We need a gantry fiber laser welding machine for battery packs: 3,000 W continuous at 1,080 nm, welding tabs and busbars onto cell terminals. We'll build 60 a year. Each goes to an integrator who fits it to one customer's site, fixture and pack, so leave them room to adapt it. They will probably add a camera of up to 2 kg at the welding head.

A pack with its fixture weighs up to 150 kg. The terminals lie anywhere in an area of 700 x 500 mm, 170 to 370 mm above the table, and their heights scatter by 2 mm either way. Each joint is a ring seam up to 8 mm across, welded at about 200 mm/s and landing within 0.2 mm of its programmed place. The tab must be pressed onto its terminal with 15 to 60 N while it is welded. The packs are live, so whatever touches a tab must be insulated from the machine. Crossing the 700 mm should take no more than 2.5 s. It runs two shifts a day, and spatter mustn't stop it during a shift.

The site has 380 V three-phase with 12 kW to spare, a separate chiller on 25 mm hoses, and air and shielding gas on 6 mm tube. The machine stands in a laser-safe room that has a door contact. Any stop button, machine door or room door must cut the laser at once, through two channels. Parked, it has to fit in 1.7 m width, 1.5 m depth and 2.1 m height; operator gear may swing into the aisle during use. Keep it under 600 kg, and let two people roll it into place and then stand it firm.

The designer's answer:

**What the brief comes down to**

Three load cases matter: 150 kg (about 1,500 N) on the table, a head that makes many short moves and then stands still, and a tab pressed on a live terminal. The seam is small and fast, while the area is large and can be crossed slowly.

**1. The bridge moves and the pack lies still**

A moving table under a fixed bridge would accelerate 150 kg at every step and shake tabs that are not yet welded. The moving bridge, with everything on it, is estimated at 62 kg, or 64 kg with the camera. So the table is fixed and the gantry goes from terminal to terminal.

**2. Mirrors draw the seam**

An 8 mm ring at 200 mm/s is eight turns a second and 10 m/s² (0.2² / 0.004). With the gantry, that is up to 640 N (64 kg along Y), reversing sixteen times a second, so two scan mirrors draw the ring instead.

Could mirrors cover the whole area? A 254 mm lens gives a 120 mm field. A 700 mm field would need about 1,480 mm of focal length, which puts the lens near 2.5 m over the floor against a limit of 2.1 m. Hence a small scan head on three axes.

**3. Axes**

All four modules share one 130 mm wide section: two size 15 rails, a 16 mm ball screw and a 400 W servo in line. Belts would be lighter, but their stretch works against 0.2 mm.

| Axis | Travel between limit sensors | Lead | Speed | Rated thrust |
|---|---|---|---|---|
| Y, two drives | 610 mm | 10 mm | 500 mm/s | 2 x 718 N |
| X | 802 mm | 10 mm | 400 mm/s | 718 N |
| Z | 272 mm | 5 mm | 250 mm/s | 1,436 N |

- **Thrust:** 1.27 N m x 2π x 0.9 / 0.010 m = 718 N. At 5 m/s² the X axis moves about 29 kg, which takes 145 N; the screw and rotor need about as much again.
- **X speed:** the screw's whirl sets it. With 896 mm from the carriage to the far bearing it is held to 2,400 rpm. A 5 mm lead would give 200 mm/s and miss the 2.5 s.
- **Two Y drives:** with one screw, the head can hang 1,000 mm away from it. At the same 5 m/s² its 29 kg would twist the bridge with 145 N m, on guide blocks 64 mm apart.
- **Z:** head, finger and camera weigh about 15 kg, or 147 N. The motor has a spring-applied brake, which must hold 147 x 0.005 / 2π = 0.12 N m.
- **Guide blocks:** the laser axis, taken as the centre of mass, lies 204 mm in front of the Z base. That puts 147 x 204 / 64 = 470 N on a pair of blocks rated at 11.4 kN each. X carries more: 29 kg about 200 mm in front of rails 83 mm apart, 285 x 200 / 83 = 690 N on a pair.

**4. Bridge and columns**

The beam is a hollow aluminium profile 139 mm high. With 29 kg at the middle of a 1,200 mm span it sags about 0.02 mm. The load hangs about 240 mm in front of the beam's middle and also twists it: 285 N x 0.24 m = 68 N m turn it about 0.5 mrad, reckoned without the X module's base. That shifts the laser spot about 0.25 mm at the lowest terminals, 540 mm below, so the control must correct it from a measured table, or the beam must be made stiffer. Four 90 x 90 mm slotted profiles, 527 mm long, carry the Y modules. Their slots also take cable clips, the monitor arm and the pendant's hook.

**5. A flat table on a welded frame**

The frame is 60 x 60 x 4 mm steel tube. Welding distorts it, so 16 pads are milled to one plane afterwards. The 10 mm steel deck is drawn down on them by 28 M8 screws, 16 of which also hold the column feet. Taking a 1 m wide strip over the 640 mm between cross rails, 1,500 N bends it 0.5 mm; as it rests on pads only, it will sag somewhat more.

An 8 mm phenolic plate lies between pack and deck. Screws through it stay earthed, so a metal fixture must insulate the pack itself. Twelve M6 threads take the customer's fixture.

**6. Pressing a live tab**

A clamping plate over the whole pack would have to be remade for every pack type. Instead one copper finger travels with the head and presses around the joint; the beam passes through its 11 mm hole.

- An air slide lifts the finger 20 mm. It pushes with up to 113 N, more than the spring needs, so the spring alone sets the force.
- The spring's rate is 3.4 N/mm. It gives 20 N when first loaded and 48 N after 8 mm; the finger's weight adds about 2 N.
- A sensor reports 2 mm before the end, which leaves 6 mm for scatter.
- A phenolic pad 9 mm thick separates finger and machine.
- The unit hangs on two 20 mm rods, so the integrator can slide it down for a longer lens. The clamp bar has eight spare M4 threads for a camera or fume nozzle.

**7. Keeping the optics alive**

Two flat air nozzles blow across under the lens. Water cools the fiber plug, scan block, lens and collimator in turn. The modules are covered, and their blocks and nuts are greased from the side with the cover on.

**8. Power, stops and cables**

- Laser, computer and electrical panel stand under the deck. Mains enter at the right rear and water at the left rear, behind separate plates with deep flanges.
- Stop buttons, door switches and the lead from the chiller's flow switch and the room door open a two-channel safety relay. It opens the laser interlock at once; 0.2 s later the drives lose torque and two contactors drop.
- Three drag chains carry cables and tubes. The fiber takes its own way over a mast, with a free loop under the deck that gives 610 mm for the far corner.

**Making it, at 60 a year**

- Frame: sawn tube, laser-cut plates, welded, pads milled and tapped, powder coated.
- Skins, doors and brackets: laser-cut and bent sheet, with no forming tools. Large sheets need their edges brushed by hand.
- Columns, beam, module bases and covers: extrusions, sawn and machined.
- Carriages, bearing blocks and most head parts: milled 6061 aluminium.
- Work plate and fences: routed or sawn phenolic laminate.
- Bought: motors, screws, rails, bearings, chains, optics, laser, computer, drives, feet and castors.

**Assembly and service**

1. Weld the frame, machine its pads, weld on the skins, coat, and fit feet and castors.
2. Fit panel, laser and computer, close the rear and hang the doors.
3. Screw down the deck, then the columns through it.
4. Build each module on the bench; align both Y modules with a dial gauge.
5. Add beam, X module and Z module, each squared with the gauge.
6. Fit the chains, then head and finger, then work plate, mast and cables.
7. Test the stop circuit, home the axes, find the focus and centre the pilot beam in the finger's hole.

For service, both side doors lift off, and laser and computer come out through the rear.

**Check against the brief**

| Target | Verdict |
|---|---|
| 3,000 W at 1,080 nm | Met by the chosen source |
| 700 x 500 mm area | Met: 802 x 610 mm, with the monitor swung out |
| Terminals at 170 to 370 mm | Met: 147 to 419 mm |
| 150 kg on the table | To be tested: at least 0.5 mm sag between the cross rails, more at the front edge |
| 8 mm ring at 200 mm/s | Met: 11 mm hole; mirrors reach 3,000 mm/s |
| Within 0.2 mm | Not shown: the beam's twist alone can take about 0.25 mm. Correction to be worked out, then to be tested |
| 15 to 60 N, scatter of 2 mm | Met by calculation: 20 to 50 N; weld quality over the scatter to be tested |
| Insulated contact | Phenolic pad, at least 2 mm to earthed metal; creepage to be worked out and to be tested at the pack's voltage, which the buyer must still give |
| 700 mm in 2.5 s | Met: 700 / 400 + 0.4 / 5 = about 1.8 s |
| Two shifts, spatter | To be tested |
| 2 kg camera | Load met: 147 N on Z with it, against 1,436 N rated. Its cable has no room yet: nine cables and tubes fill the Z chain, which must be wider |
| 380 V, 12 kW | Narrow, to be measured: laser 10.5 kVA plus about 1 kVA of controls, and what the drives take to hold the axes still while it fires |
| Chiller, air and gas | Ports for hoses 25 mm outside and for 6 mm tube. The head's water needs a 6 mm branch from the chiller, which isn't in the model yet |
| Stops cut the laser | Circuit provided; to be tested |
| 1.7 x 1.5 x 2.1 m | Met: 1.47 x 1.27 x about 1.86 m, head raised and monitor folded in, without the site's cables and hoses |
| 600 kg | Estimated at 475 kg; a sum of the pieces runs to about 535 kg. Weigh the first one |
| Rolls, then stands firm | Stands on four levelling feet. Rolls on four castors of 300 kg each: on an uneven floor two diagonal ones can carry the whole machine, 535 / 2 = 268 kg each, or 300 kg at the 600 kg limit. Castors of 200 kg would be enough only on a level floor. Rolling to be tested |

**Known weak spots**

- The rear fence stands 163 mm behind the finger's last position. That suits a pack in a fixture; a second set of holes moves the fences to the edge of the travel.
- Terminals lower than 147 mm need a raised fixture or a longer lens.
- Anything taller than 423 mm meets the lower end of the Z module. The hold-down's slide ends only 36 mm above the finger's tip, so the pack must not stand much higher behind a terminal.
- The monitor hangs in the front right corner of the travel and must be swung out before the head works there.
- The drawer leaves no room for a cross rail at the deck's front edge, so heavy packs there need a sag test.
- If the finger is driven past its 8 mm, the tab takes the air slide's full push, up to 113 N. So the control stops the Z axis, keeps the laser off and lifts the finger as soon as the overtravel sensor reports. At full speed that is too late: Z needs 2.8 mm to stop, and 2 mm are left; the slide covers them in 20 ms at 100 mm/s. Slower speeds for both are to be worked out, then tested.
- The work area is open, so the machine depends on the laser-safe room. The door contact does not protect anyone shut in with the beam and the gantry. That need is not met: before release the laser and automatic running must be reset and started from outside the room, and only after a button behind the machine has been pressed on the way out. The machine's own reset may then free only slow moves under the pendant's enabling button. The model still lacks the reset outside the room and the button behind the machine. To be worked out are a safety circuit with two resets, as the relay now frees laser and drives with one; a safe limit on speed, as the drives have only safe torque off; the time allowed for leaving; and the controls and leads at the room's door.

design.py (build123d, millimetres) builds the pieces and their assembly, and ends with product, the parts list, where each made piece names the folder of its shop programs. Part 1 of 5:

FILE: design.py
"""Gantry fiber laser welder for battery packs: cabinet, four ball screw modules, scan head and hold-down finger."""
import math
from collections import defaultdict, namedtuple
from contextlib import contextmanager

from build123d import *


UP, DOWN, RIGHT, LEFT, REAR, FRONT = (0, 0, 1), (0, 0, -1), (1, 0, 0), (-1, 0, 0), (0, 1, 0), (0, -1, 0)
SIDES = (-1, 1)
CUT = Mode.SUBTRACT

# ---------------------------------------------------------------- sizes
Metric = namedtuple("Metric", "pitch core clear head counterbore key")
METRIC = {3: Metric(0.5, 2.5, 3.4, 5.5, 6.5, 2.5), 4: Metric(0.7, 3.3, 4.5, 7, 8, 3), 5: Metric(0.8, 4.2, 5.5, 8.5, 10, 4),
          6: Metric(1, 5, 6.6, 10, 11, 5), 8: Metric(1.25, 6.8, 9, 13, 15, 6), 16: Metric(2, 14, 18, 24, 26, 14)}
LEAD_IN = 0.5
EDGE_BREAK, THIN_EDGE_BREAK, DECK_CHAMFER = 0.3, 0.2, 0.5  # on the cut edges of pieces too large or too thin to tumble, and round the deck
DOWEL_D, DOWEL_L, DOWEL_TIGHT, DOWEL_FREE = 5, 16, 4.98, 5.02  # m6 pins; their holes are reamed to grip or to slip
CLINCH = {3: (4.2, 6.3, 1.5), 4: (5.4, 7.9, 2)}  # clinch nuts: hole, body, height

# Deck and work plate
DECK_W, DECK_D, DECK_T, DECK_Z, DECK_R = 1400, 1200, 10, 632, 25
PLATE_W, PLATE_Y, PLATE_T = 920, (-598, 272), 8
PLATE_SCREWS = [(x, y) for x in (-440, 440) for y in (-570, -165, 215)]
FIXTURE_HOLES = [(x, y) for x in (-225, -75, 75, 225) for y in (-400, -200, 0)]
FENCE_W, FENCE_H, FENCE_CORNER, SIDE_FENCE_L, REAR_FENCE_L, FENCE_END = 26, 28, (-414, 236), 560, 820, 40
NEAR_CORNER = (-438, 72)  # a second set of holes puts both fences at the edge of the travel, for packs without a fixture round them
FENCE_SINK, WASHER = 9, (12, 6.4, 1.6)  # ISO 7089 M6
SIDE_FENCE_HOLES, REAR_FENCE_HOLES = [(FENCE_END, length / 2, length - FENCE_END) for length in (SIDE_FENCE_L, REAR_FENCE_L)]
GROMMET_HOLE, TUBE_HOLE = 36, 10
MOTOR_PORTS, TRUNK_PORT, CONDUIT_PORT, FIBER_PORT = [(-600, -368), (600, -368)], (600, 484), (550, 484), (60, 505)  # rear ports

# Welded frame
TUBE, TUBE_WALL, TUBE_R = 60, 4, 8
FRAME_X, FRAME_FRONT, FRAME_REAR = 655, -592, 598.5
PAD, COLUMN_PAD, PAD_T, SOLE_T, TAP_ROOM = 50, 148, 12, 16, 25
SIDE_PAD_Y, CROSS_PAD_X = (-505, -110, 220, 555), (-250, 250)
BELLY_Z = 85
LOW_Z, HIGH_Z = BELLY_Z + SOLE_T + TUBE / 2, DECK_Z - DECK_T - PAD_T - TUBE / 2
POST_Y = (-410, FRAME_REAR - TUBE / 2)
BED_Y = (-100, 250)
LASER_X, PC_X, PANEL_FOOT_X = (-480, 0), (60, 410), 480
PAN_X = (*LASER_X, PANEL_FOOT_X)
FOOT_Y, FOOT_BLOCK_L, CASTOR_Y, CASTOR_PLATE_L, CASTOR_HOLES = (-554, 540), 64, (-430, 350), 84, (50, 60)
DOOR_SWITCH_Y, DOOR_SWITCH_PITCH = 60, 50
PAN_T = 2
PAN_Z = LOW_Z + TUBE / 2 + PAN_T

# Skin: the front's line as (y, z) on the inside of the sheet
SKIN = 1.5
BROW, CREASE, CHIN, NECK, KNEE, TOE, HEEL = (-600, 621), (-631, 537), (-606, 512), (-553, 459, 50), (-638, 180), (-638, 109), (-616, 87)
LEG_LINE = [CREASE, NECK, KNEE, TOE, HEEL]
SIDE_X, LEG_X, PANEL_Y, FASCIA_RETURN = DECK_W / 2, 600, -455, 42
SOFFIT_SCREWS = [(x, PANEL_Y + 14) for x in (-540, -330, 330, 540)]
WINDOW_Y, WINDOW_Z = (-400, 520), (170, 560)
HAND_HOLE = [(-580, 185, 8), (-450, 185, 8), (-450, 450, 8), (-522, 450, 8)]
DOOR_DEPTH, DOOR_R, DOOR_GAP = 15, 14, 1
DOOR_PADS = [(y, z) for y in (-300, 350) for z in (135, 578)]
DOOR_CORNERS = [(-600, 100), (575, 100), (575, 598), (-508, 598), (-600, 175)]
LOCK_Y, LOCK_Z, LOCK_D, LOCK_FLATS, CAM_L, CAM_W, CAM_T, CAM_SQUARE = (-372, 428), 532, 19, 16, 45, 20, 4, 8
CAM_WASHER = (12, 4.3, 1)  # ISO 7093 M4
CAM_PIN = WINDOW_Z[1] - LOCK_Z - DOWEL_D / 2 - 2  # locked, a pin in each cam lies 2 under the window's edge, so that the door cannot lift off its hooks
SIDE_PORT = (-558, 510)
SOCKET_AT, SOCKET_SIZE = (-601, 248), (14, 64)
RATING_PLATE, RATING_AT = (126, 68, 0.8), (345, 553)
VENT_L, VENT_W, VENT_PITCH, VENT_ROW, VENT_ROWS, VENT_COUNT, VENT_SHIFT, VENT_TOP = 30, 4, 40, 9.5, 8, 13, 13, 235
DOOR_VENT_Y = -20
REAR_SEAMS, REAR_FLANGE, SPLASH_FLANGE, REAR_FLANGE_SHORT = (-505, 435), 15, 50, 80  # water plate, cover and mains plate, from left to right
REAR_SCREW_Z, COVER_SCREW_X, GLAND_SCREW_X = (200, 350, 500), (-485, -185, 115, 415), (-530, 460)
FANS, FAN_PITCH = [(-300, 430), (200, 430)], 105
INLET_AT, INLET_D = (540, 230), 25
HOSE_PORTS, HOSE_PORT_D, HOSE_D = [(-566, z) for z in (200, 255)], 32, 25
BULKHEADS, BULKHEAD_D, INTERLOCK_AT = [(x, z) for z in (320, 380) for x in (-590, -542)], 14, (475, 230)  # water in and out, air, shielding gas
CONDUIT_D, FIBER_D, CLIP_T, CLIP_EAR = 20, 8, 1.5, 7
MAIN_SWITCH_AT, MAIN_SWITCH_HOLE, MAIN_SWITCH_PITCH = (540, 430), 50, 48
DRAWER_W, DRAWER_TOP, DRAWER_GAP, DRAWER_TRAVEL = 520, 585, 2, 250
TRAY_W, TRAY_Y, TRAY_Z, TRAY_BACK, KEYBOARD_Y, KEYBOARD_PORT, KEYBOARD_PORT_D = 500, (-598, -300), (516, 578), 40, -498, (0, 537), 20
GRIP_W, GRIP_Y = 120, -574  # fingers reach behind the drawer's front from below
SLIDE_T, SLIDE_L, SLIDE_Z, SLIDE_FIXED, SLIDE_MOVING = 12.7, 300, 556, (37, 165, 261), (60, 130, 230)
BEARER = (40, 80)
CONSOLE_W, CONSOLE_L, CONSOLE_DEPTH, CONSOLE_FROM_KNEE = 56, 238, 13, 134
BUTTON_HOLE, BUTTON_PITCH, BUTTON_TOP, USB_AT, USB_HOLE = 22.3, 39, 92, -100, (16, 9)  # IEC 60947 22 mm holes

# Columns: 90 x 90 profile, slot 10
COLUMN, COLUMN_L, COLUMN_X, COLUMN_Y, SLOT_PITCH = 90, 527, 600, (-262, 378), 45
SLOT_W, SLOT_LIP, SLOT_ROOM, SLOT_DEPTH = 10, 4, 20, 12
FOOT_PLATE, FOOT_PLATE_T, FOOT_PLATE_PITCH = 160, 18, 124
CAP_L, CAP_T, CAP_FIXINGS = 136, 12, (0, 52)
BUNDLE_X, WRAP_D, WRAP_OFF, WRAP_CLIPS, TRUNK_D, TRUNK_OFF, TRUNK_CLIPS = 12, 26, 15, (780, 930, 1080), 32, 19, (830, 1020)
COLUMNS = [(side * COLUMN_X, y) for side in SIDES for y in COLUMN_Y]
PADS = [(side * FRAME_X, y) for side in SIDES for y in SIDE_PAD_Y] + [(x, y) for y in COLUMN_Y for x in CROSS_PAD_X]
SLIDE_Y = COLUMN_Y[0] - TUBE / 2 - SLIDE_L
GANTRY_Z = DECK_Z + FOOT_PLATE_T + COLUMN_L + CAP_T

# Linear module: x from the motor plate's inner face, z from the base's underside
MODULE_W, WALL_T, WALL_Z, SCREW_Z, END_T = 130, 6, 39, 35, 12
COVER_W, COVER_Z, COVER_T, COVER_EDGE_Z, COVER_BAND, COVER_SCREW_Y = 116, 64, 2, 54, 62, 49
FLOOR_T, SEAT_Z, SHOULDER_Z, CHANNEL_W, SEAT_EDGE, FIXING_Y = 6, 12, 15, 60, 53, 17
RAIL, RAIL_Y, RAIL_PITCH, RAIL_GAP, RAIL_SINK = 15, 41.5, 60, 1, 5.3  # size 15 profile rail
BLOCK_H, BLOCK_L, BLOCK_W, BLOCK_HOLES, BLOCK_PITCH = 28, 61.4, 34, 26, 64
CARRIAGE_L, CARRIAGE_W, CARRIAGE_TOP, PAD_W, PAD_PITCH = 128, 144, 78, 12, 100
WEB_Z, HOUSING_W, HOUSING_Z = (SEAT_Z + BLOCK_H, 52), 47, (17, 56)
PAD_Y = (CARRIAGE_W - PAD_W) / 2
SCREW_D, ROOT_D, JOURNAL_D, DRIVE_D = 16, 13, 12, 10
NUT_D, NUT_L, NUT_FLANGE, NUT_PCD = 28, {5: 40, 10: 47}, 10, 38  # DIN 69051 flange; length by lead
NUT_FACE, NUT_NOTCH, NUT_FLOAT = CARRIAGE_L / 2 - 15, 49, 0.5  # flange and screw heads lie inside the carriage; the nut finds the screw's line before it is tightened
GREASE_X, GREASE_Z, NUT_PORT_Y = 7, 46, 17
PAIR_D, PAIR_L, TAIL_D, TAIL_L, TAIL_FLOAT = 28, 16, 26, 8, 2  # 7001 pair and 6000, which slides in its seat as screw and base differ in length
SUPPORT_W, SUPPORT_TOP, SUPPORT_T, SUPPORT_SCREW_Y, RETAINER, RETAINER_T, THROAT_D = 110, 58, 20, 47, 40, 6, 22
FIXED_X, NIP = 56, 0.6  # the outer rings stand proud, so that the cap nips even the narrowest matched pair
THRUST_DOWELS, MOTOR_DOWELS = [(6, side * 38.5) for side in SIDES], [(side * RAIL_Y, SEAT_Z / 2) for side in SIDES]
TAIL_DOWELS = [(SUPPORT_T - x, y) for x, y in THRUST_DOWELS]
RAIL_START = FIXED_X + SUPPORT_T + RAIL_GAP
SHOULDER_X = FIXED_X - NIP + PAIR_L
SPACER_D, SPACER_BORE, SPACER_L = 17, 12.1, 8
BUFFER_Y, BUFFER_Z, BUFFER_D, BUFFER_L, BUFFER_SINK, BUFFER_ROOM = 31, 46, 12, 18, 10, 17  # a pair takes 14 J in the 8 that it stands proud
CUSHION = BUFFER_L - BUFFER_SINK
HOME_X = FIXED_X + SUPPORT_T + CUSHION + CARRIAGE_L / 2
SENSOR_SCREW_Y, SENSOR_EAR, SENSOR_H, SENSOR_SOCKET, HOME_SENSOR, SENSOR_PLUG_L = (-14, -22), 4, 7, 14, 40, 30
FLAG_X, FLAG_Y, FLAG_T, FLAG_EAR, FLAG_SCREWS = (NUT_FACE - 15, NUT_FACE - 1), (-9, 23), 1.5, (11, 13), [(16, 18), (28, 18)]
END_SCREWS = [(side * (MODULE_W - WALL_T) / 2, z) for side in SIDES for z in (6, 33)]
MOTOR_W, MOTOR_PILOT, MOTOR_PCD, MOTOR_SHAFT, MOTOR_FLANGE, MOTOR_L, BRAKE_MOTOR_L = 60, 50, 70, 14, 7, 78, 112  # 60 mm servo flange
LEAD_HOLE = (47, 38)
Module = namedtuple("Module", "name length stroke overrun lead carriage fixings")

# Gantry
Y_START, BRIDGE_Y, X_START, X_Z, X_CARRIAGE, SADDLE_X, Z_START, SLIDER_Z = -390, 262, 519, 1353, -99, -82, 1603, 1262
BRIDGE_PLATE_X, BRIDGE_PLATE_W, BRIDGE_PLATE_T = (-325, 75), 140, 12
BEAM_L, BEAM_Y, BEAM_D, BEAM_FOOT, BEAM_FOOT_T, BEAM_FACE, BEAM_WALL = 1344, 250, 40, 75, 12, 10, 6
BEAM_Z = GANTRY_Z + CARRIAGE_TOP + BRIDGE_PLATE_T
BEAM_H = X_Z + MODULE_W / 2 - BEAM_Z
BEAM_CELLS = [(12, 38), (44, 71), (77, 104), (110, 133)]
BEAM_GROOVES = (41, 107)
BEAM_SCREW_X, BEAM_SCREW_Y = (300, 430, 565, 635), 308
CROSS_X, CROSS_Z, CROSS_T = (-80, 136), (-73, 163), 16
BEAM_BOND_X, CROSS_BOND = 590, (105, 145)  # earth lugs
Z_BACK = BEAM_Y - CARRIAGE_TOP - CROSS_T
Z_FIXINGS = (-16, 85, 140)
# Strokes are from buffer to buffer. The limit sensors trip one overrun earlier, and leave 802 x 610 between them;
# from full speed at rated thrust, Y stops in 10.4, X in 6.2 and Z in 2.8
Y_MODULE = Module("Y", 915, 640, 15, 10, BRIDGE_Y - Y_START, [y + v - Y_START for y in COLUMN_Y for v in CAP_FIXINGS])
X_MODULE = Module("X", 1065, 824, 11, 10, X_START - X_CARRIAGE, [110, 300, 490, 730, 860, 990])
Z_MODULE = Module("Z", 525, 284, 6, 5, Z_START - SLIDER_Z, [Z_START - X_Z - z for z in Z_FIXINGS])

# Drag chains: links before the bend and after it, and the pivot at which the moving run rises as the bend rolls
Chain = namedtuple("Chain", "name pitch height width before after riding")
CHAIN_TURN, BEND_LINKS, CHAIN_WALL, CHAIN_PLAY, CHAIN_END, CHAIN_SOLE = 45, 3, 6, 0.2, 23, 3
Y_CHAIN, X_CHAIN, Z_CHAIN = Chain("Y", 43, 36, 56, 4, 12, 13), Chain("X", 43, 36, 56, 19, 10, 27), Chain("Z", 32, 24, 36, 13, 7, 18)
Y_TRAY_Y, Y_TRAY_X, Y_TRAY_Z, TRAY_T = (-400, 490), 750, (1196, 1221, 1251), 3
Y_TRAY_SCREWS, Y_TRAY_SCREW_Z = (-350, -145, 60, 265, 470), 1206
Y_CHAIN_AT = (714, -117, Y_TRAY_Z[1] + Y_CHAIN.height / 2 + CHAIN_PLAY)
X_CHAIN_AT = (385, 248, BEAM_Z + BEAM_H + X_CHAIN.height / 2 + CHAIN_PLAY)
Z_CHAIN_AT = (34, Z_BACK - TRAY_T - Z_CHAIN.height / 2 - CHAIN_PLAY, 1565)
Y_BRACKET_X, Y_BRACKET_Y, Y_BRACKET_SCREWS = (610, 682, 746), (208, 240, 272), [(620, 219), (645, 219)]
Z_TRAY_X, Z_TRAY_Z, Z_TRAY_D, Z_TRAY_SCREWS = (-14, 58), (1073, 1600), 36, [(0, 1320), (0, 1480)]
Z_TRAY_TIES = [(Z_BACK - 22, z) for z in (1270, 1580)]
SHELF_X, SHELF_REAR, SHELF_SCREWS = (-50, 54), 282, (-35, 35)
BRACKET_T, Z_BRACKET_SCREWS = 4, [(44, 143), (62, 143)]

# Scan head: origin on the laser axis, at the underside of the block
HEAD_AT = (-70, -48, 1190)
SCAN_X, SCAN_Y, SCAN_H, HEAD_H, HEAD_LEFT, HOOD_Z, LID_T = (-55, 50), (-49, 73), 100, 148, -87, 27, 4
BEAM_HEIGHT, MIRROR_GAP, APERTURE, FOLD_AT = 44, 30, 22, 100
CHAMBER, CHAMBER_H, EXIT_D, EXIT_H = (46, 70), 64, 68, 26  # these pass a 14 mm beam to the corners of a 120 mm field
GALVO_D, GALVO_PITCH, GALVO_NOSE, MIRROR_W, MIRROR_T, X_MIRROR_L, Y_MIRROR_L = 28, 42, 24, 26, 2.5, 26, 40  # the second mirror takes the sweep of the first
AMPLIFIER_Y, AMPLIFIER_Z, AMPLIFIER_PITCH, AMPLIFIER_BODY, AMPLIFIER_T = (-19, 41), 84, 36, (10, 58), 22
LENS_D, LENS_H, LENS_RING_H, LENS_PITCH, LENS_PORTS, LENS_PORT_Z = 106, 44, 12, 68, (20, 225), -22
LENS_THREAD, LENS_THREAD_PITCH, LENS_THREAD_L = 85, 1, 10  # M85 x 1, as on catalogue f-theta lenses
LENS_SEAT_D, LENS_SPIGOT_D, LENS_SPIGOT = 89, 88.94, 2
FACE_T = 4
FACE_CORNERS = [(-63, 0, 4), (70, 0, 4), (70, 93, 6), (21, 93, 8), (12, 84, 8), (12, 50, 8), (2, 40, 8), (-53, 40, 8), (-63, 30, 8)]
FACE_SCREWS = [(x, 24) for x in (-42, -7, 28)] + [(44, z) for z in (33, 58, 83)]
FACE_HOLES = [(-57, 7), (6, 7), (26, 7), (64, 46), (64, 86)]
HOOD_SCREWS = [(80, 45), (80, 130)]
LID_SCREWS, WALL_SCREWS, SIDE_WALL_T = [(-75, 80), (40, 80)], [(45, -40), (45, 62)], 10
HEAD_SOCKETS, HEAD_SOCKET_D = [(-27, 120), (-1, 120)], 16
HEAD_SCREWS = [(x, z) for x in (-40, 22) for z in (36, 62, 88)]
HEAD_DOWELS, EAR_DOWELS, FOLD_DOWELS = [(-9, 36), (-9, 88)], [(-97, 72), (62, 58)], [(11, 34), (49, 82)]
WATER_AT = (63, 49)
HEAD_PLATE_X, HEAD_PLATE_Z, HEAD_PLATE_T = (-108, 72), (5, 150), 12
HEAD_PLATE_Y = Z_BACK - CARRIAGE_TOP - HEAD_AT[1] - HEAD_PLATE_T
MOUNT_Z, MOUNT_WALL, EAR_T, EAR_SCREWS = 6, 8, 12, [(-97, 42), (-97, 102), (64, 14), (62, 102)]
FOLD_W, FOLD_Z, FOLD_END, FOLD_PITCH, FOLD_BORE = 50, (25, 90), 124, 34, 28
FOLD_SCREWS = [(MIRROR_GAP + y, z) for y in (-19, 19) for z in (50, 70)]
SCAN_BOARD, SCAN_BOARD_AT, BOARD_T, BOARD_EDGE, STANDOFF_H = (88, 58), (-9, -18), 1.6, 4, 8
AIR_FORK_AT, AIR_FORK_PITCH, KNIFE_INLET_Y = (-80, -92, 10), 12, -62
KNIFE_X, KNIFE_POSTS, KNIFE_ARM_Z, KNIFE_DROPS, KNIFE_T, KNIFE_SCREWS = -80, (-34, 62), (15, 25), (62, 32), 8, (-15, 42)

# Hold-down finger, in the head's frame
ROD_D, ROD_L, ROD_THREAD, ROD_X, ROD_Y, ROD_BOSS, ROD_PLATE_T, ROD_PLATE_SCREWS = 20, 238, 18, 62, 99, 20, 10, (-34, 30)
BAR_W, BAR_D, BAR_Z, BAR_SCREW_X, BAR_SCREW_Z, SLIT = 168, 30, (-142, -110), 78, (-136, -116), 2
BAR_ROWS, BAR_SPARE_X, BAR_RECESS = (-134, -118), (-46, -33, 33, 46), (25, 11, 8)
HANGER_W, HANGER_T, HANGER_LOW, HANGER_SCREWS = 50, 8, -258, [(x, z) for x in (-7, 7) for z in BAR_ROWS]
AIR_SLIDE_Y, AIR_SLIDE_Z, AIR_STROKE = (74, 86, ROD_Y + BAR_D / 2), (-255, -148), 20
AIR_SLIDE_SCREWS = [(0, -170), (0, -230)]
HOLDER_W, HOLDER_Y, HOLDER_Z, LIP_T, HOLDER_SCREWS = 42, 62, (-276, -176), 10, [(x, z) for x in (-15.5, 15.5) for z in (-248, -196)]
GUIDE_Z, GUIDE_HOLES, GUIDE_H, GUIDE_BLOCK_Z, GUIDE_PITCH = (-275.5, -200.5), (-268, -228, -208), 10, -249, (15, 10)  # size 9 miniature rail
GUIDE_BLOCK_L, GUIDE_THREAD = 29, 3
FINGER_W, FINGER_T, FINGER_TOP, FINGER_KNEE, FINGER_TIP, FINGER_GIVE = 21, 7, -236, -266, -318, 8
INSULATOR_W, INSULATOR_T, INSULATOR_SINK, SPRING_Z, FINGER_SCREWS = 30, 9, 5.5, -232, [(0, -247), (0, -257)]
INSULATOR_Y = HOLDER_Y - GUIDE_H
FINGER_Y, SPRING_Y = INSULATOR_Y - INSULATOR_T, INSULATOR_Y - INSULATOR_T / 2
FINGER_STOP, FINGER_CATCH = (8, GUIDE_BLOCK_Z + (GUIDE_BLOCK_L + DOWEL_D) / 2 + FINGER_GIVE), (8, GUIDE_BLOCK_Z - (GUIDE_BLOCK_L + DOWEL_D) / 2 - 2)
FINGER_SENSOR_AT, SLIDE_SWITCH_Z = (-9, -213), (-235, -190)
GAS_AT, GAS_SLOPE, GAS_D = (27, FINGER_TIP + 6), 10, 2

# Mast, monitor and pendant
MAST_AT, MAST_D, MAST_WALL, MAST_L, MAST_FLANGE, MAST_FLANGE_T, MAST_PITCH = (-62, 486), 28, 4, 1180, 80, 8, 58
SADDLE_R, SADDLE_ARC, SADDLE_W, SADDLE_H, SADDLE_T, SADDLE_TURN = 125, 80, 32, 32, 2, 58
MONITOR, MONITOR_AT, MONITOR_YAW, MONITOR_TILT, VESA = (414, 242, 40), (523, -488, 1022), -19, 4, 100  # VESA 100
ARM_Y, ARM_Z, ARM_SCREWS, ARM_ROOT, ARM_ELBOW = COLUMN_Y[0] - SLOT_PITCH / 2, 1035, (-60, 60), 24, (680, -432)
MONITOR_LOOP, MONITOR_LEAD_Z = [(590, -425, 915), (555, -425, 895), (505, -415, 895), (505, -365, 920), (525, -350, 965)], 995  # slack behind the monitor for the arm's whole swing
PENDANT_AT, HOOK_Z, HOOK_T = (-505, -455), 1030, 2
FIBER_BRACKET_X, FIBER_CLIP_AT, FIBER_SLOPE, FIBER_ANCHOR_X, FIBER_BEND = -122, (140, 1660), 20, -300, 150

# Electrical panel, with places as (y, z)
BACKPLATE_X, BACKPLATE_Y, BACKPLATE_T, BACKPLATE_FLANGE = 462, (-345, 400), 2, 34
BACKPLATE_GAP, STAY_W, STAY_Z, STAY_SLOT = 6, 24, 520, 8  # the slotted stays take up the welded frame's scatter
DRIVES_AT, IO_BOARD, IO_BOARD_AT, FILTER_AT, SCAN_SUPPLY_AT = [(y, 445) for y in (-310, -215, -150, -60)], (170, 90), (80, 445), (215, 445), (315, 445)
CASE_H, CASE_PITCH = 140, 156
DUCT_Z, DIN_Z, DIN_L, DIN_Y, DIN_SCREWS = 325, 235, 700, 28, (-335, 0, 335)
DIN_UNITS = {"Main breaker": (320, 54, 70, 17), "Control breaker": (268, 18, 70, 17), "Contactor": (180, 55, 95, 17), "Drive breaker": (97, 18, 70, 17), "Safety relay": (41, 90, 110, 11),
             "Control supply": (-38, 60, 115, 17), "Terminal row": (-132, 120, 45, 17), "Valve block": (-262, 110, 80, 17)}  # y, width, depth, pitch of the terminals
CONTACTOR_PITCH = 62
EARTH_AT, LOCK_WASHER, EARTH_NUT, LUG_T = (380, 290), (11, 6.4, 0.7), (10, 6, 5.2), 1
LUG_X = BACKPLATE_X + LOCK_WASHER[2] + EARTH_NUT[2]
EARTH_BAR_AT, EARTH_WAYS, EARTH_PITCH, EARTH_BAR_SCREWS, EARTH_BAR_H = (275, 291), 12, 11, 148, 14


# ---------------------------------------------------------------- features
def at(point=(0, 0, 0), way=UP, along=None):
    """A place whose z points along way."""
    return Location(Plane(origin=point, x_dir=along or (REAR if abs(way[0]) > 0.9 else RIGHT), z_dir=way))


def on_x(x, points, way=RIGHT):
    return [at((x, y, z), way) for y, z in points]


def on_y(y, points, way=FRONT):
    return [at((x, y, z), way) for x, z in points]


def on_z(z, points, way=UP):
    return [at((x, y, z), way) for x, y in points]


def four(pitch, other=None, centre=(0, 0)):
    """The corners of a rectangular hole pattern."""
    return [(centre[0] + u * pitch / 2, centre[1] + v * (other or pitch) / 2) for u in SIDES for v in SIDES]


def diagonal(circle, centre=(0, SCREW_Z)):
    """Four holes on a bolt circle, at 45 degrees."""
    return four(circle / math.sqrt(2), centre=centre)


def sunk(places, depth):
    return [place * Pos(0, 0, -depth) for place in places]


def span(size, centre=0):
    return centre - size / 2, centre + size / 2


def block(xs, ys, zs, mode=Mode.ADD):
    with Locations((sum(xs) / 2, sum(ys) / 2, sum(zs) / 2)):
        Box(abs(xs[1] - xs[0]), abs(ys[1] - ys[0]), abs(zs[1] - zs[0]), mode=mode)


def barrel(d, zs, places=(Location(),), mode=Mode.ADD):
    with Locations(*sunk(places, -sum(zs) / 2)):
        Cylinder(d / 2, abs(zs[1] - zs[0]), mode=mode)


def hexagon(flats, zs, mode=Mode.ADD):
    prism(outline([polar(flats / math.sqrt(3), 60 * k) for k in range(6)]), Plane.XY, zs, mode)


def prism(face, plane, between, mode=Mode.ADD):
    """Extrudes a sketch on a plane from one offset to another."""
    extrude(plane.offset(between[0]) * face, amount=between[1] - between[0], dir=plane.z_dir, mode=mode)


def drill(places, d, depth):
    barrel(d, (-depth, 0), places, CUT)


def cone(places, small, large):
    with Locations(*places):
        Cone(small / 2, large / 2, (large - small) / 2, align=(Align.CENTER, Align.CENTER, Align.MAX), mode=CUT)


def seat(places, d, depth):
    """A reamed or fine-bored hole with its lead-in."""
    drill(places, d, depth)
    cone(places, d, d + 2 * LEAD_IN)


def dowel_holes(places, d):
    """Blind, for half a dowel."""
    seat(places, d, DOWEL_L / 2 + 1.5)


def tap(places, m, depth, blind=True):
    drill(places, m, depth)
    if blind:
        drill(places, METRIC[m].core, depth + 3 * METRIC[m].pitch)


def clear(places, m, depth):
    drill(places, METRIC[m].clear, depth)


def counterbore(places, m, depth, sink=None):
    clear(places, m, depth)
    drill(places, METRIC[m].counterbore, sink or m + 1)


def countersink(places, m, depth):
    clear(places, m, depth)
    cone(places, METRIC[m].clear, 2.24 * m)  # ISO 10642


def clinch_holes(places, m, depth):
    drill(places, CLINCH[m][0], depth)


def polar(r, angle):
    return r * math.cos(math.radians(angle)), r * math.sin(math.radians(angle))


def outline(corners):
    """A sketch through corners (u, v), or (u, v, radius) where they are round."""
    points, edges, ends = [Vector(*c[:2]) for c in corners], [], []
    for k, (corner, p) in enumerate(zip(corners, points)):
        radius = corner[2] if len(corner) > 2 else 0
        a, b = (points[k - 1] - p).normalized(), (points[(k + 1) % len(points)] - p).normalized()
        half = math.radians(a.get_angle(b)) / 2
        ends.append((p + a * radius / math.tan(half), p + b * radius / math.tan(half)))
        if radius:
            edges.append(Edge.make_three_point_arc(ends[-1][0], p + (a + b).normalized() * (radius / math.sin(half) - radius), ends[-1][1]))
    edges += [Edge.make_line(ends[k - 1][1], ends[k][0]) for k in range(len(ends)) if (ends[k - 1][1] - ends[k][0]).length > 1e-6]
    face = Face(Wire.combine(edges)[0])
    return face if face.normal_at().Z > 0 else -face


def panel(us, vs, radius=0):
    return outline([(us[0], vs[0], radius), (us[1], vs[0], radius), (us[1], vs[1], radius), (us[0], vs[1], radius)])


def both_halves(half):
    return half + [(-c[0], *c[1:]) for c in reversed(half)]


def sheet_sides(line, t):
    """Both faces of a bent sheet that lies t to the left of a line. Bends have an inside radius of one thickness, unless a corner gives its own."""
    points = [Vector(*c[:2]) for c in line]
    ways = [(b - a).normalized() for a, b in zip(points, points[1:])]
    near, far = [], []
    for corner, p, a, b in zip(line, points, ways[:1] + ways, ways + ways[-1:]):
        q = p + Vector(-(a + b).Y, (a + b).X) * t / (1 + a.dot(b))
        inside, turn = corner[2] if len(corner) > 2 else abs(t), a.cross(b).Z * t
        radii = (0, 0) if abs(turn) < 1e-9 else (inside + abs(t), inside)[::1 if turn > 0 else -1]
        near.append((p.X, p.Y, radii[0]))
        far.append((q.X, q.Y, radii[1]))
    return near, far


def bent(line, t):
    near, far = sheet_sides(line, t)
    return outline(near + far[::-1])


def flange(plane, a, b, height, t, short):
    """Turns up the edge a to b of a sheet that lies on the plane, left of that edge; the flange stops short of both corners, with a relief."""
    start, end = plane.from_local_coords((*a, 0)), plane.from_local_coords((*b, 0))
    way, length = (end - start).normalized(), (end - start).length
    across = Plane(origin=start, x_dir=plane.z_dir.cross(way), z_dir=way)
    prism(panel((-t, 3 * t), (-t, 2 * t)), across, (short - 2 * t, length - short + 2 * t), CUT)
    prism(bent([(0, height), (0, 0), (4 * t, 0)], t), across, (short, length - short))


def vents(plane, centre, between):
    """Eight rows of slots; every second row is pushed outward from a longer middle slot."""
    slots = []
    for row in range(VENT_ROWS):
        for k in range(-(VENT_COUNT // 2), VENT_COUNT // 2 + 1):
            shift = VENT_SHIFT * (row % 2)
            us = span(VENT_L, centre + k * VENT_PITCH + math.copysign(shift, k)) if k else span(VENT_L + 2 * shift, centre)
            slots.append(panel(us, span(VENT_W, VENT_TOP - row * VENT_ROW), VENT_W / 2))
    prism(Sketch(slots), plane, between, CUT)


def break_edges(sheet, t, size):
    """Chamfers both rims of a sheet's cut faces; a size of 0 leaves them as cut. Holes for clinch nuts come after it, and stay sharp."""
    if size:
        cut = [face for face in sheet.faces() if 2 * face.area < t * sum(edge.length for edge in face.edges())]
        broad = {edge for face in sheet.faces() if face not in cut for edge in face.edges()}
        chamfer([edge for face in cut for edge in face.edges() if edge in broad], size)


def mirrored(part):
    with BuildPart() as other:
        add(part.mirror(Plane.YZ))
    return other.part


def fascia_y(z):
    return CREASE[0] + (BROW[0] - CREASE[0]) * (z - CREASE[1]) / (BROW[1] - CREASE[1])


def skin_plane(low, high, x=0):
    """The inside of the front skin between two corners: y runs up the slope, z outward."""
    return Plane(origin=(x, *low[:2]), x_dir=RIGHT, z_dir=(0, low[1] - high[1], high[0] - low[0]))


CONSOLE = Plane(Location(skin_plane(KNEE, NECK, (SIDE_X + LEG_X) / 2)) * Pos(0, CONSOLE_FROM_KNEE, -CONSOLE_DEPTH))
BUTTONS = [(0, BUTTON_TOP - k * BUTTON_PITCH) for k in range(5)]
SIDE_FENCE_AT = at((FENCE_CORNER[0] + FENCE_W / 2, FENCE_CORNER[1], DECK_Z + PLATE_T), UP, FRONT)
REAR_FENCE_AT = at((FENCE_CORNER[0], FENCE_CORNER[1] + FENCE_W / 2, DECK_Z + PLATE_T))
FENCE_SCREWS = [tuple((place * Pos(x, 0)).position)[:2] for place, holes in ((SIDE_FENCE_AT, SIDE_FENCE_HOLES), (REAR_FENCE_AT, REAR_FENCE_HOLES)) for x in holes]
NEAR_FENCE_HOLES = [(x + NEAR_CORNER[0] - FENCE_CORNER[0], y + NEAR_CORNER[1] - FENCE_CORNER[1]) for x, y in FENCE_SCREWS]


# ---------------------------------------------------------------- frame
def tube(plane, between, w=TUBE, h=TUBE):
    prism(panel(span(w), span(h), TUBE_R), plane, between)
    prism(panel(span(w - 2 * TUBE_WALL), span(h - 2 * TUBE_WALL), TUBE_R - TUBE_WALL), plane, between, CUT)


def make_bottom_rail():
    with BuildPart() as rail:
        tube(Plane.ZX, (FRAME_FRONT, FRAME_REAR))
        clear(on_z(-TUBE / 2, [(0, y) for y in FOOT_Y], DOWN), 16, TUBE_WALL)
        tap(on_z(TUBE / 2, [(0, y) for y in span(DOOR_SWITCH_PITCH, DOOR_SWITCH_Y)]), 4, TUBE_WALL, blind=False)
    return rail.part


def make_top_rail():
    with BuildPart() as rail:
        tube(Plane.ZX, (FRAME_FRONT, FRAME_REAR))
        under_screws = [*SIDE_PAD_Y, *[v for y in COLUMN_Y for v in span(FOOT_PLATE_PITCH, y)]]
        drill(on_z(TUBE / 2, [(0, y) for y in under_screws]), TAP_ROOM, TUBE_WALL)  # the pads' taps run out here
    return rail.part


def make_cross_rail():
    with BuildPart() as rail:
        tube(Plane.YZ, span(2 * FRAME_X - TUBE))
        tap(on_z(TUBE / 2, [(x, 0) for x in PAN_X + PC_X]), 4, TUBE_WALL, blind=False)
        tap(on_z(-TUBE / 2, [(x, 0) for x in (*PAN_X, FIBER_ANCHOR_X)], DOWN), 4, TUBE_WALL, blind=False)
        tap(on_y(TUBE / 2, [(x, 0) for x in COVER_SCREW_X + GLAND_SCREW_X], REAR), 4, TUBE_WALL, blind=False)
        drill(on_z(TUBE / 2, [(x, 0) for x in CROSS_PAD_X]), TAP_ROOM, TUBE_WALL)
    return rail.part


def make_post():
    with BuildPart() as post:
        tube(Plane.XY, (LOW_Z + TUBE / 2, HIGH_Z - TUBE / 2))
        tap(on_y(TUBE / 2, [(0, z) for z in REAR_SCREW_Z], REAR), 4, TUBE_WALL, blind=False)
    return post.part


def make_drawer_bearer():
    with BuildPart() as bearer:
        tube(Plane.ZX, (0, SLIDE_L), *BEARER[::-1])
        height = SLIDE_Z - (HIGH_Z + TUBE / 2 - BEARER[1] / 2)
        for side in SIDES:
            tap(on_x(side * BEARER[0] / 2, [(y, height) for y in SLIDE_FIXED], (side, 0, 0)), 4, TUBE_WALL, blind=False)
    return bearer.part


def pad_outline(size):
    return panel(span(size), span(size), 3)


def make_deck_pad():
    """All pads are milled to one plane, drilled and tapped after the frame is welded."""
    with BuildPart() as pad:
        prism(pad_outline(PAD), Plane.XY, (0, PAD_T))
        tap([at((0, 0, PAD_T))], 8, PAD_T, blind=False)
    return pad.part


def make_column_pad():
    """It lies on the joint of a top rail and a cross rail; the column's foot is screwed into it through the deck."""
    with BuildPart() as pad:
        prism(pad_outline(COLUMN_PAD), Plane.XY, (0, PAD_T))
        tap(on_z(PAD_T, four(FOOT_PLATE_PITCH)), 8, PAD_T, blind=False)
    return pad.part


def sole(length):
    prism(panel(span(2 * (SIDE_X - SKIN - FRAME_X)), span(length), 3), Plane.XY, (0, SOLE_T))


def make_foot_block():
    with BuildPart() as plate:
        sole(FOOT_BLOCK_L)
        tap([at((0, 0, SOLE_T))], 16, SOLE_T, blind=False)
    return plate.part


def make_castor_plate():
    with BuildPart() as plate:
        sole(CASTOR_PLATE_L)
        tap(on_z(SOLE_T, four(*CASTOR_HOLES)), 6, SOLE_T, blind=False)
    return plate.part


def make_floor_pan():
    with BuildPart() as pan:
        prism(panel(span(2 * FRAME_X - TUBE - 20), (POST_Y[0] - 25, POST_Y[1] + 25), 5), Plane.XY, (-PAN_T, 0))
        clear(on_z(0, [(x, y) for x in PAN_X for y in POST_Y + BED_Y] + [(x, y) for x in PC_X for y in BED_Y]), 5, PAN_T)  # a size up, for the welded frame's scatter
    return pan.part


# ---------------------------------------------------------------- skin
def make_fascia(edge=EDGE_BREAK):
    face = skin_plane(CREASE, BROW)
    leaning = Plane(origin=face.origin, x_dir=RIGHT, z_dir=face.y_dir)
    x, radius = SIDE_X - SKIN, DECK_R - SKIN
    with BuildPart() as room:  # what the band wraps
        prism(outline([(-x, FASCIA_RETURN), (-x, 0, radius), (x, 0, radius), (x, FASCIA_RETURN)]), leaning, (-60, 150))
        split(bisect_by=Plane.XY.offset(BROW[1]), keep=Keep.BOTTOM)
        split(bisect_by=skin_plane(CHIN, CREASE), keep=Keep.BOTTOM)
    walls = [f for f in room.faces() if abs(f.normal_at().dot(leaning.z_dir)) < 1e-6 and f.normal_at().dot(leaning.y_dir) < 0.5]
    with BuildPart() as fascia:
        for wall in walls:
            add(Solid.thicken(wall, SKIN))
        notch = math.dist(CREASE, (fascia_y(DRAWER_TOP), DRAWER_TOP)) + DRAWER_GAP
        prism(panel(span(DRAWER_W + 2 * DRAWER_GAP), (-10, notch), 2), face, (-1, 3), CUT)
        break_edges(fascia, SKIN, edge)
    return fascia.part


def grip_notch(z):
    prism(panel(span(GRIP_W), (CREASE[0], GRIP_Y), 10), Plane.XY, (z, z + SKIN), CUT)


def make_soffit(edge=EDGE_BREAK):
    with BuildPart() as soffit:
        prism(bent([CREASE, CHIN, (PANEL_Y + 28, CHIN[1])], -SKIN), Plane.YZ, span(2 * (LEG_X + SKIN)))
        prism(panel(span(DRAWER_W + 2 * DRAWER_GAP), (CREASE[0] - 10, CHIN[0] + 6), 2), Plane.XY, (CHIN[1] - 5, CREASE[1] + 5), CUT)
        grip_notch(CHIN[1] - SKIN)
        break_edges(soffit, SKIN, edge)
        clinch_holes(on_z(CHIN[1], SOFFIT_SCREWS), 4, SKIN)
    return soffit.part


def leg_face():
    prism(bent(LEG_LINE, -SKIN), Plane.YZ, (LEG_X + SKIN, SIDE_X - SKIN))
    corner = outline([(5, 5), (-40, 5), (-40, 0), (0, 0, DECK_R + 2), (0, -40), (5, -40)])
    prism(corner, Plane(skin_plane(CHIN, CREASE).shift_origin((SIDE_X - SKIN, *CREASE)).location), (-1, 3), CUT)


def make_right_leg(edge=EDGE_BREAK):
    with BuildPart() as leg:
        leg_face()
        prism(panel(span(CONSOLE_W), span(CONSOLE_L), 13), CONSOLE, (0, CONSOLE_DEPTH + 3), CUT)
        break_edges(leg, SKIN, edge)
    return leg.part


def make_left_leg(edge=EDGE_BREAK):
    with BuildPart() as leg:
        leg_face()
        break_edges(leg, SKIN, edge)
    return mirrored(leg.part)


def make_leg_cheek(edge=EDGE_BREAK):
    with BuildPart() as cheek:
        front = sheet_sides(LEG_LINE, -SKIN)[1][1:]
        top = CHIN[1] - SKIN
        prism(outline([(CHIN[0] + 1, top), (CHIN[0] + 1, top - SKIN), *front, (PANEL_Y + 12, front[-1][1]), (PANEL_Y + 12, top)]), Plane.YZ, span(SKIN))
        break_edges(cheek, SKIN, edge)
    return cheek.part


def side_wall():
    front = sheet_sides(LEG_LINE, -SKIN)[1]
    top, lean = DECK_Z - DECK_T, (BROW[0] - CREASE[0]) / (BROW[1] - CREASE[1])
    behind = FASCIA_RETURN * math.hypot(1, lean)
    drop = (fascia_y(front[0][1]) + behind - front[0][0]) / (1 + lean)  # down the 45 degree facet to the seam with the fascia
    seam = [(fascia_y(top) + behind, top), (front[0][0] + drop, front[0][1] - drop)]
    prism(outline([*seam, *front[1:], (FRAME_REAR - 20, front[-1][1]), (FRAME_REAR, TOE[1]), (FRAME_REAR, top)]), Plane.YZ, (SIDE_X - SKIN, SIDE_X))
    flange(Plane(origin=(SIDE_X, 0, 0), x_dir=UP, z_dir=LEFT), (top, seam[0][0]), (top, FRAME_REAR), SIDE_X - FRAME_X - PAD / 2, SKIN, 12)
    prism(panel(WINDOW_Y, WINDOW_Z, 2), Plane.YZ, (SIDE_X - SKIN, SIDE_X), CUT)
    prism(outline(HAND_HOLE), Plane.YZ, (SIDE_X - SKIN, SIDE_X), CUT)
    drill(on_x(SIDE_X, [SIDE_PORT]), GROMMET_HOLE, SKIN)


def make_right_wall(edge=EDGE_BREAK):
    with BuildPart() as wall:
        side_wall()
        break_edges(wall, SKIN, edge)
    return wall.part


SOCKET_WAY = (0, NECK[0] - KNEE[0], NECK[1] - KNEE[1])


def make_left_wall(edge=EDGE_BREAK):
    with BuildPart() as wall:
        side_wall()
        prism(panel(span(SOCKET_SIZE[1]), span(SOCKET_SIZE[0]), 1), Plane(at((SIDE_X, *SOCKET_AT), RIGHT, SOCKET_WAY)), (-SKIN, 0), CUT)
        break_edges(wall, SKIN, edge)
    return mirrored(wall.part)


def lock_hole(play):
    with BuildSketch() as hole:
        Circle(LOCK_D / 2 + play)
        Rectangle(LOCK_FLATS + 2 * play, 2 * LOCK_D, mode=Mode.INTERSECT)
    return hole.sketch


def make_right_door(edge=EDGE_BREAK):
    face = Plane(origin=(SIDE_X + DOOR_DEPTH, 0, 0), x_dir=UP, z_dir=LEFT)
    corners = [(z, y) for y, z in reversed(DOOR_CORNERS)]
    with BuildPart() as door:
        prism(outline([(*corner, DOOR_R) for corner in corners]), face, (0, SKIN))
        for a, b in zip(corners, corners[1:] + corners[:1]):
            flange(face, a, b, DOOR_DEPTH - DOOR_GAP, SKIN, DOOR_R - 2)
        vents(Plane.YZ, DOOR_VENT_Y, (SIDE_X, SIDE_X + DOOR_DEPTH))
        for place in on_x(SIDE_X + DOOR_DEPTH, [(y, LOCK_Z) for y in LOCK_Y]):
            prism(lock_hole(0.15), Plane(place), (-SKIN, 0), CUT)
        break_edges(door, SKIN, edge)
    return door.part


def make_left_door(edge=EDGE_BREAK):
    return mirrored(make_right_door(edge))


def make_door_hook():
    """Its sloping leg lies on the sill and draws the door in."""
    inner = DOOR_DEPTH - SKIN
    with BuildPart() as hook:
        prism(bent([(-9, SKIN - 9), (inner, DOOR_DEPTH), (inner, DOOR_DEPTH + 20)], SKIN), Plane.XZ, span(80))
    return hook.part


def make_lock_cam():
    with BuildPart() as cam:
        prism(panel(span(CAM_W), (-CAM_W / 2, CAM_L), 6), Plane.XY, (-CAM_T, 0))
        prism(panel(span(CAM_SQUARE + 0.2), span(CAM_SQUARE + 0.2), 0.5), Plane.XY, (-CAM_T, 0), CUT)
        seat([Pos(0, CAM_PIN)], DOWEL_TIGHT, CAM_T)
    return cam.part


def make_rating_plate(edge=THIN_EDGE_BREAK):
    with BuildPart() as plate:
        prism(panel(span(RATING_PLATE[0]), span(RATING_PLATE[1]), 3), Plane.XY, (0, RATING_PLATE[2]))
        break_edges(plate, RATING_PLATE[2], edge)
    return plate.part


def make_front_panel(edge=EDGE_BREAK):
    top, low = CHIN[1] - SKIN, LOW_Z - TUBE / 2 - SKIN
    with BuildPart() as front:
        prism(bent([(PANEL_Y + 26, top), (PANEL_Y, top), (PANEL_Y, low), (POST_Y[0] + 14, low)], SKIN), Plane.YZ, span(2 * LEG_X - 1))
        vents(Plane.XZ, 0, (-PANEL_Y - SKIN, -PANEL_Y))
        clear(on_z(top, SOFFIT_SCREWS), 4, SKIN)
        clear(on_z(low, [(x, POST_Y[0]) for x in PAN_X], DOWN), 5, SKIN)
        break_edges(front, SKIN, edge)
    return front.part


COVER_SCREWS = [(x, z) for x in COVER_SCREW_X for z in (LOW_Z, HIGH_Z)]
WATER_PLATE_SCREWS, MAINS_PLATE_SCREWS = ([(side * FRAME_X, z) for z in REAR_SCREW_Z] + [(x, LOW_Z), (x, HIGH_Z)] for side, x in zip(SIDES, GLAND_SCREW_X))


def rear_sheet(left, right, screws, left_flange=0, right_flange=0):
    """A sheet on the back of the frame; its upright edges are turned in between the rails."""
    low, top = TOE[1], DECK_Z - DECK_T - 1
    prism(panel((left, right), (low, top), 3), Plane.XZ, (0, SKIN))
    for a, b, height in (((left, top), (left, low), left_flange), ((right, low), (right, top), right_flange)):
        if height:
            flange(Plane.XZ, a, b, height, SKIN, REAR_FLANGE_SHORT)
    clear(on_y(0, screws, REAR), 5, SKIN)


def make_rear_panel(edge=EDGE_BREAK):
    """It carries only the plugged fans; laser and computer come out this way."""
    with BuildPart() as rear:
        rear_sheet(*REAR_SEAMS, COVER_SCREWS, REAR_FLANGE, REAR_FLANGE)
        for x, z in FANS:
            clear(on_y(0, four(FAN_PITCH, centre=(x, z)), REAR), 4, SKIN)
            prism(Sketch([panel(span(90, x), span(5, z + 9 * k), 2.5) for k in range(-5, 6)]), Plane.XZ, (0, SKIN), CUT)
        break_edges(rear, SKIN, edge)
    return rear.part


def make_water_plate(edge=EDGE_BREAK):
    """Every water fitting of the cabinet stands behind its deep flange, at the other end from the mains."""
    with BuildPart() as plate:
        rear_sheet(-SIDE_X, REAR_SEAMS[0] - DOOR_GAP, WATER_PLATE_SCREWS, right_flange=SPLASH_FLANGE)
        for points, d in ((HOSE_PORTS, HOSE_PORT_D), (BULKHEADS, BULKHEAD_D)):
            drill(on_y(0, points, REAR), d + 0.5, SKIN)
        break_edges(plate, SKIN, edge)
    return plate.part


def make_mains_plate(edge=EDGE_BREAK):
    with BuildPart() as plate:
        rear_sheet(REAR_SEAMS[1] + DOOR_GAP, SIDE_X, MAINS_PLATE_SCREWS, left_flange=SPLASH_FLANGE)
        for point, d in ((INLET_AT, INLET_D), (INTERLOCK_AT, HEAD_SOCKET_D)):
            drill(on_y(0, [point], REAR), d + 0.5, SKIN)
        drill(on_y(0, [MAIN_SWITCH_AT], REAR), MAIN_SWITCH_HOLE, SKIN)
        break_edges(plate, SKIN, edge)
        clinch_holes(on_y(0, four(MAIN_SWITCH_PITCH, centre=MAIN_SWITCH_AT), REAR), 4, SKIN)
    return plate.part


def make_button_plate():
    corners = [(u * (CONSOLE_W / 2 + 5), v * (CONSOLE_L / 2 + 5)) for u, v in ((-1, -1), (1, -1), (1, 1), (-1, 1))]
    with BuildPart() as plate:
        prism(outline(corners), Plane.XY, (0, SKIN))
        for a, b in zip(corners, corners[1:] + corners[:1]):
            flange(Plane.XY, a, b, CONSOLE_DEPTH, SKIN, 3 * SKIN)
        for x, y in corners:
            block(span(6 * SKIN, x), span(6 * SKIN, y), (0, SKIN), CUT)
        drill(on_z(SKIN, BUTTONS), BUTTON_HOLE, SKIN)
        prism(panel(span(USB_HOLE[0]), span(USB_HOLE[1], USB_AT), 1), Plane.XY, (0, SKIN), CUT)
    return plate.part


def make_drawer_front(edge=EDGE_BREAK):
    with BuildPart() as front:
        prism(bent([(fascia_y(DRAWER_TOP), DRAWER_TOP), CREASE, CHIN], -SKIN), Plane.YZ, span(DRAWER_W))
        break_edges(front, SKIN, edge)
    return front.part

def make_drawer_tray(edge=EDGE_BREAK):
    (y0, y1), (z0, z1), x = TRAY_Y, TRAY_Z, TRAY_W / 2
    ear = CREASE[1] + 8
    with BuildPart() as tray:
        prism(bent([(-x, z1), (-x, z0), (x, z0), (x, z1)], SKIN), Plane.XZ, (-y1, -y0))
        for side in SIDES:
            prism(outline([(y0, ear), (y0, z1), (fascia_y(z1), z1), (fascia_y(ear), ear)]), Plane.YZ, span(SKIN, side * (x - SKIN / 2)))
        flange(Plane.XY.offset(z0), (x, y1), (-x, y1), TRAY_BACK, SKIN, 12)
        clear([p for side in SIDES for p in on_x(side * x, [(SLIDE_Y + y, SLIDE_Z) for y in SLIDE_MOVING], (side, 0, 0))], 4, SKIN)
        drill(on_y(y1, [KEYBOARD_PORT], REAR), KEYBOARD_PORT_D, SKIN)
        grip_notch(z0)
        break_edges(tray, SKIN, edge)
    return tray.part


STAY_SCREWS = [(y, STAY_Z) for y in COLUMN_Y]
EARTH_BAR_HOLES = [(y, EARTH_BAR_AT[1]) for y in span(EARTH_BAR_SCREWS, EARTH_BAR_AT[0])]


def backplate_nuts():
    ears = [(y, z + side * CASE_PITCH / 2) for y, z in (*DRIVES_AT, FILTER_AT, SCAN_SUPPLY_AT) for side in SIDES]
    return {3: board_holes(IO_BOARD, IO_BOARD_AT), 4: ears + STAY_SCREWS + EARTH_BAR_HOLES + [(DIN_Y + y, z) for y in DIN_SCREWS for z in (DIN_Z, DUCT_Z)]}


def make_backplate():
    low, high, back = PAN_Z, HIGH_Z - TUBE / 2 - BACKPLATE_GAP - BACKPLATE_T, BACKPLATE_X - BACKPLATE_T
    with BuildPart() as plate:
        prism(bent([(BACKPLATE_X - BACKPLATE_FLANGE, high), (back, high), (back, low), (back + BACKPLATE_FLANGE, low)], BACKPLATE_T), Plane.XZ, (-BACKPLATE_Y[1], -BACKPLATE_Y[0]))
        clear(on_z(low, [(PANEL_FOOT_X, y) for y in BED_Y], DOWN), 5, BACKPLATE_T)
        for m, points in backplate_nuts().items():
            clinch_holes(on_x(BACKPLATE_X, points), m, BACKPLATE_T)
        clear(on_x(BACKPLATE_X, [EARTH_AT]), 6, BACKPLATE_T)
    return plate.part


def make_backplate_stay():
    high, slot = HIGH_Z - TUBE / 2, METRIC[5].clear
    with BuildPart() as stay:
        prism(bent([(BACKPLATE_X + BACKPLATE_FLANGE, high), (BACKPLATE_X, high), (BACKPLATE_X, STAY_Z - 14)], BACKPLATE_T), Plane.XZ, span(STAY_W))
        clear([Pos(PANEL_FOOT_X, 0, high)], 5, BACKPLATE_T)
        prism(panel(span(slot), span(slot + STAY_SLOT, STAY_Z), slot / 2), Plane.YZ, (BACKPLATE_X, BACKPLATE_X + BACKPLATE_T), CUT)
    return stay.part


# ---------------------------------------------------------------- table
def make_deck(edge=DECK_CHAMFER):
    """Levelled plate: 28 screws draw it down on the frame's milled pads."""
    x, y = DECK_W / 2, DECK_D / 2
    with BuildPart() as deck:
        prism(outline([(-x, -y, DECK_R), (x, -y, DECK_R), (x, y, 4), (-x, y, 4)]), Plane.XY, (-DECK_T, 0))
        break_edges(deck, DECK_T, edge)
        drill(on_z(0, [*MOTOR_PORTS, TRUNK_PORT, CONDUIT_PORT, FIBER_PORT]), GROMMET_HOLE, DECK_T)
        countersink(on_z(0, PADS), 8, DECK_T)
        clear(on_z(0, [p for column in COLUMNS for p in four(FOOT_PLATE_PITCH, centre=column)]), 8, DECK_T)
        tap(on_z(0, PLATE_SCREWS + FIXTURE_HOLES + FENCE_SCREWS + NEAR_FENCE_HOLES + four(MAST_PITCH, centre=MAST_AT)), 6, DECK_T, blind=False)
    return deck.part


def make_work_plate():
    with BuildPart() as plate:
        prism(panel(span(PLATE_W), PLATE_Y, 2), Plane.XY, (0, PLATE_T))
        countersink(on_z(PLATE_T, PLATE_SCREWS), 6, PLATE_T)
        clear(on_z(PLATE_T, FIXTURE_HOLES + FENCE_SCREWS + NEAR_FENCE_HOLES), 6, PLATE_T)
    return plate.part


def fence(length, holes):
    with BuildPart() as bar:
        prism(panel((0, length), span(FENCE_W)), Plane.XY, (0, FENCE_H))
        clear(on_z(FENCE_H, [(x, 0) for x in holes]), 6, FENCE_H)
        drill(on_z(FENCE_H, [(x, 0) for x in holes]), WASHER[0] + 1, FENCE_SINK)
    return bar.part


def make_side_fence():
    return fence(SIDE_FENCE_L, SIDE_FENCE_HOLES)


def make_rear_fence():
    return fence(REAR_FENCE_L, REAR_FENCE_HOLES)


def column_section():
    face, lip = COLUMN / 2, COLUMN / 2 - SLOT_LIP
    slot = outline(both_halves([(SLOT_W / 2, face + 1), (SLOT_W / 2, lip), (SLOT_ROOM / 2, lip), (SLOT_ROOM / 2, lip - 3), (SLOT_W / 2, face - SLOT_DEPTH)]))
    with BuildSketch() as section:
        RectangleRounded(COLUMN, COLUMN, 3)
        RectangleRounded(34, 34, 4, mode=CUT)
        for turn in range(0, 360, 90):
            for x in span(SLOT_PITCH):
                add(Rot(0, 0, turn) * Pos(x, 0) * slot, mode=CUT)
            add(Rot(0, 0, turn) * outline(both_halves([(9, face - 3, 1), (9, 35, 1), (14, 30, 1), (14, 20, 1)])), mode=CUT)
            add(Rot(0, 0, turn) * panel((face - 9.5, face - 3), (face - 9.5, face - 3), 1), mode=CUT)
        with GridLocations(SLOT_PITCH, SLOT_PITCH, 2, 2):
            Circle(METRIC[8].core / 2, mode=CUT)
    return section.sketch


def make_column():
    with BuildPart() as column:
        extrude(column_section(), amount=COLUMN_L, dir=UP)
        tap(on_z(COLUMN_L, four(SLOT_PITCH)) + on_z(0, four(SLOT_PITCH), DOWN), 8, 24, blind=False)
    return column.part


def make_foot_plate():
    with BuildPart() as plate:
        prism(panel(span(FOOT_PLATE), span(FOOT_PLATE), 2), Plane.XY, (0, FOOT_PLATE_T))
        counterbore(on_z(FOOT_PLATE_T, four(FOOT_PLATE_PITCH)), 8, FOOT_PLATE_T)
        counterbore(on_z(0, four(SLOT_PITCH), DOWN), 8, FOOT_PLATE_T)
    return plate.part


def make_cap_plate():
    with BuildPart() as plate:
        prism(panel(span(MODULE_W), span(CAP_L), 2), Plane.XY, (0, CAP_T))
        countersink(on_z(CAP_T, four(SLOT_PITCH)), 8, CAP_T)
        tap(on_z(CAP_T, [(side * FIXING_Y, y) for y in CAP_FIXINGS for side in SIDES]), 6, CAP_T, blind=False)
    return plate.part


# ---------------------------------------------------------------- linear modules
def tail_x(module):
    return HOME_X + module.stroke + CARRIAGE_L / 2 + CUSHION


def rail_holes(module):
    length = tail_x(module) - RAIL_GAP - RAIL_START
    count = int((length - 16) // RAIL_PITCH) + 1
    return [RAIL_START + length / 2 + (k - (count - 1) / 2) * RAIL_PITCH for k in range(count)]


def sensor_places(module):
    """Limit, home and limit: the first two trip as the flag's edge comes over them, the last at the edge of the ball nut's steel flange."""
    near, far = HOME_X + module.overrun + FLAG_X[0], HOME_X + module.stroke - module.overrun + NUT_FACE + NUT_FLANGE
    return [(x, 0) for x in (near, near + HOME_SENSOR, far)]


def sensor_screws(module):
    """They lie beside the ball screw, where a straight driver reaches them."""
    return [(x, y) for x, _ in sensor_places(module) for y in SENSOR_SCREW_Y]


def support_screws(starts):
    return [(x + SUPPORT_T / 2, side * SUPPORT_SCREW_Y) for x in starts for side in SIDES]


def support_dowels(module):
    return [(start + x, y) for start, dowels in ((FIXED_X, THRUST_DOWELS), (tail_x(module), TAIL_DOWELS)) for x, y in dowels]


def across_rails(xs):
    return [(x, side * RAIL_Y) for x in xs for side in SIDES]


def base_section(stock=0):
    """stock: what the extrusion leaves on the rail seats and their shoulders."""
    edge, shoulder = MODULE_W / 2, RAIL_Y - RAIL / 2 + stock
    groove = [(edge, 23), (edge - 1.5, 23), (edge - 1.5, 26), (edge, 26)]
    return outline(both_halves([(edge, 0), *groove, (edge, WALL_Z), (edge - WALL_T, WALL_Z), (edge - WALL_T, SEAT_Z - 1), (SEAT_EDGE, SEAT_Z - 1), (SEAT_EDGE, SEAT_Z + stock),
                                (shoulder, SEAT_Z + stock), (shoulder, SHOULDER_Z), (CHANNEL_W / 2, SHOULDER_Z), (CHANNEL_W / 2, FLOOR_T, 2)]))
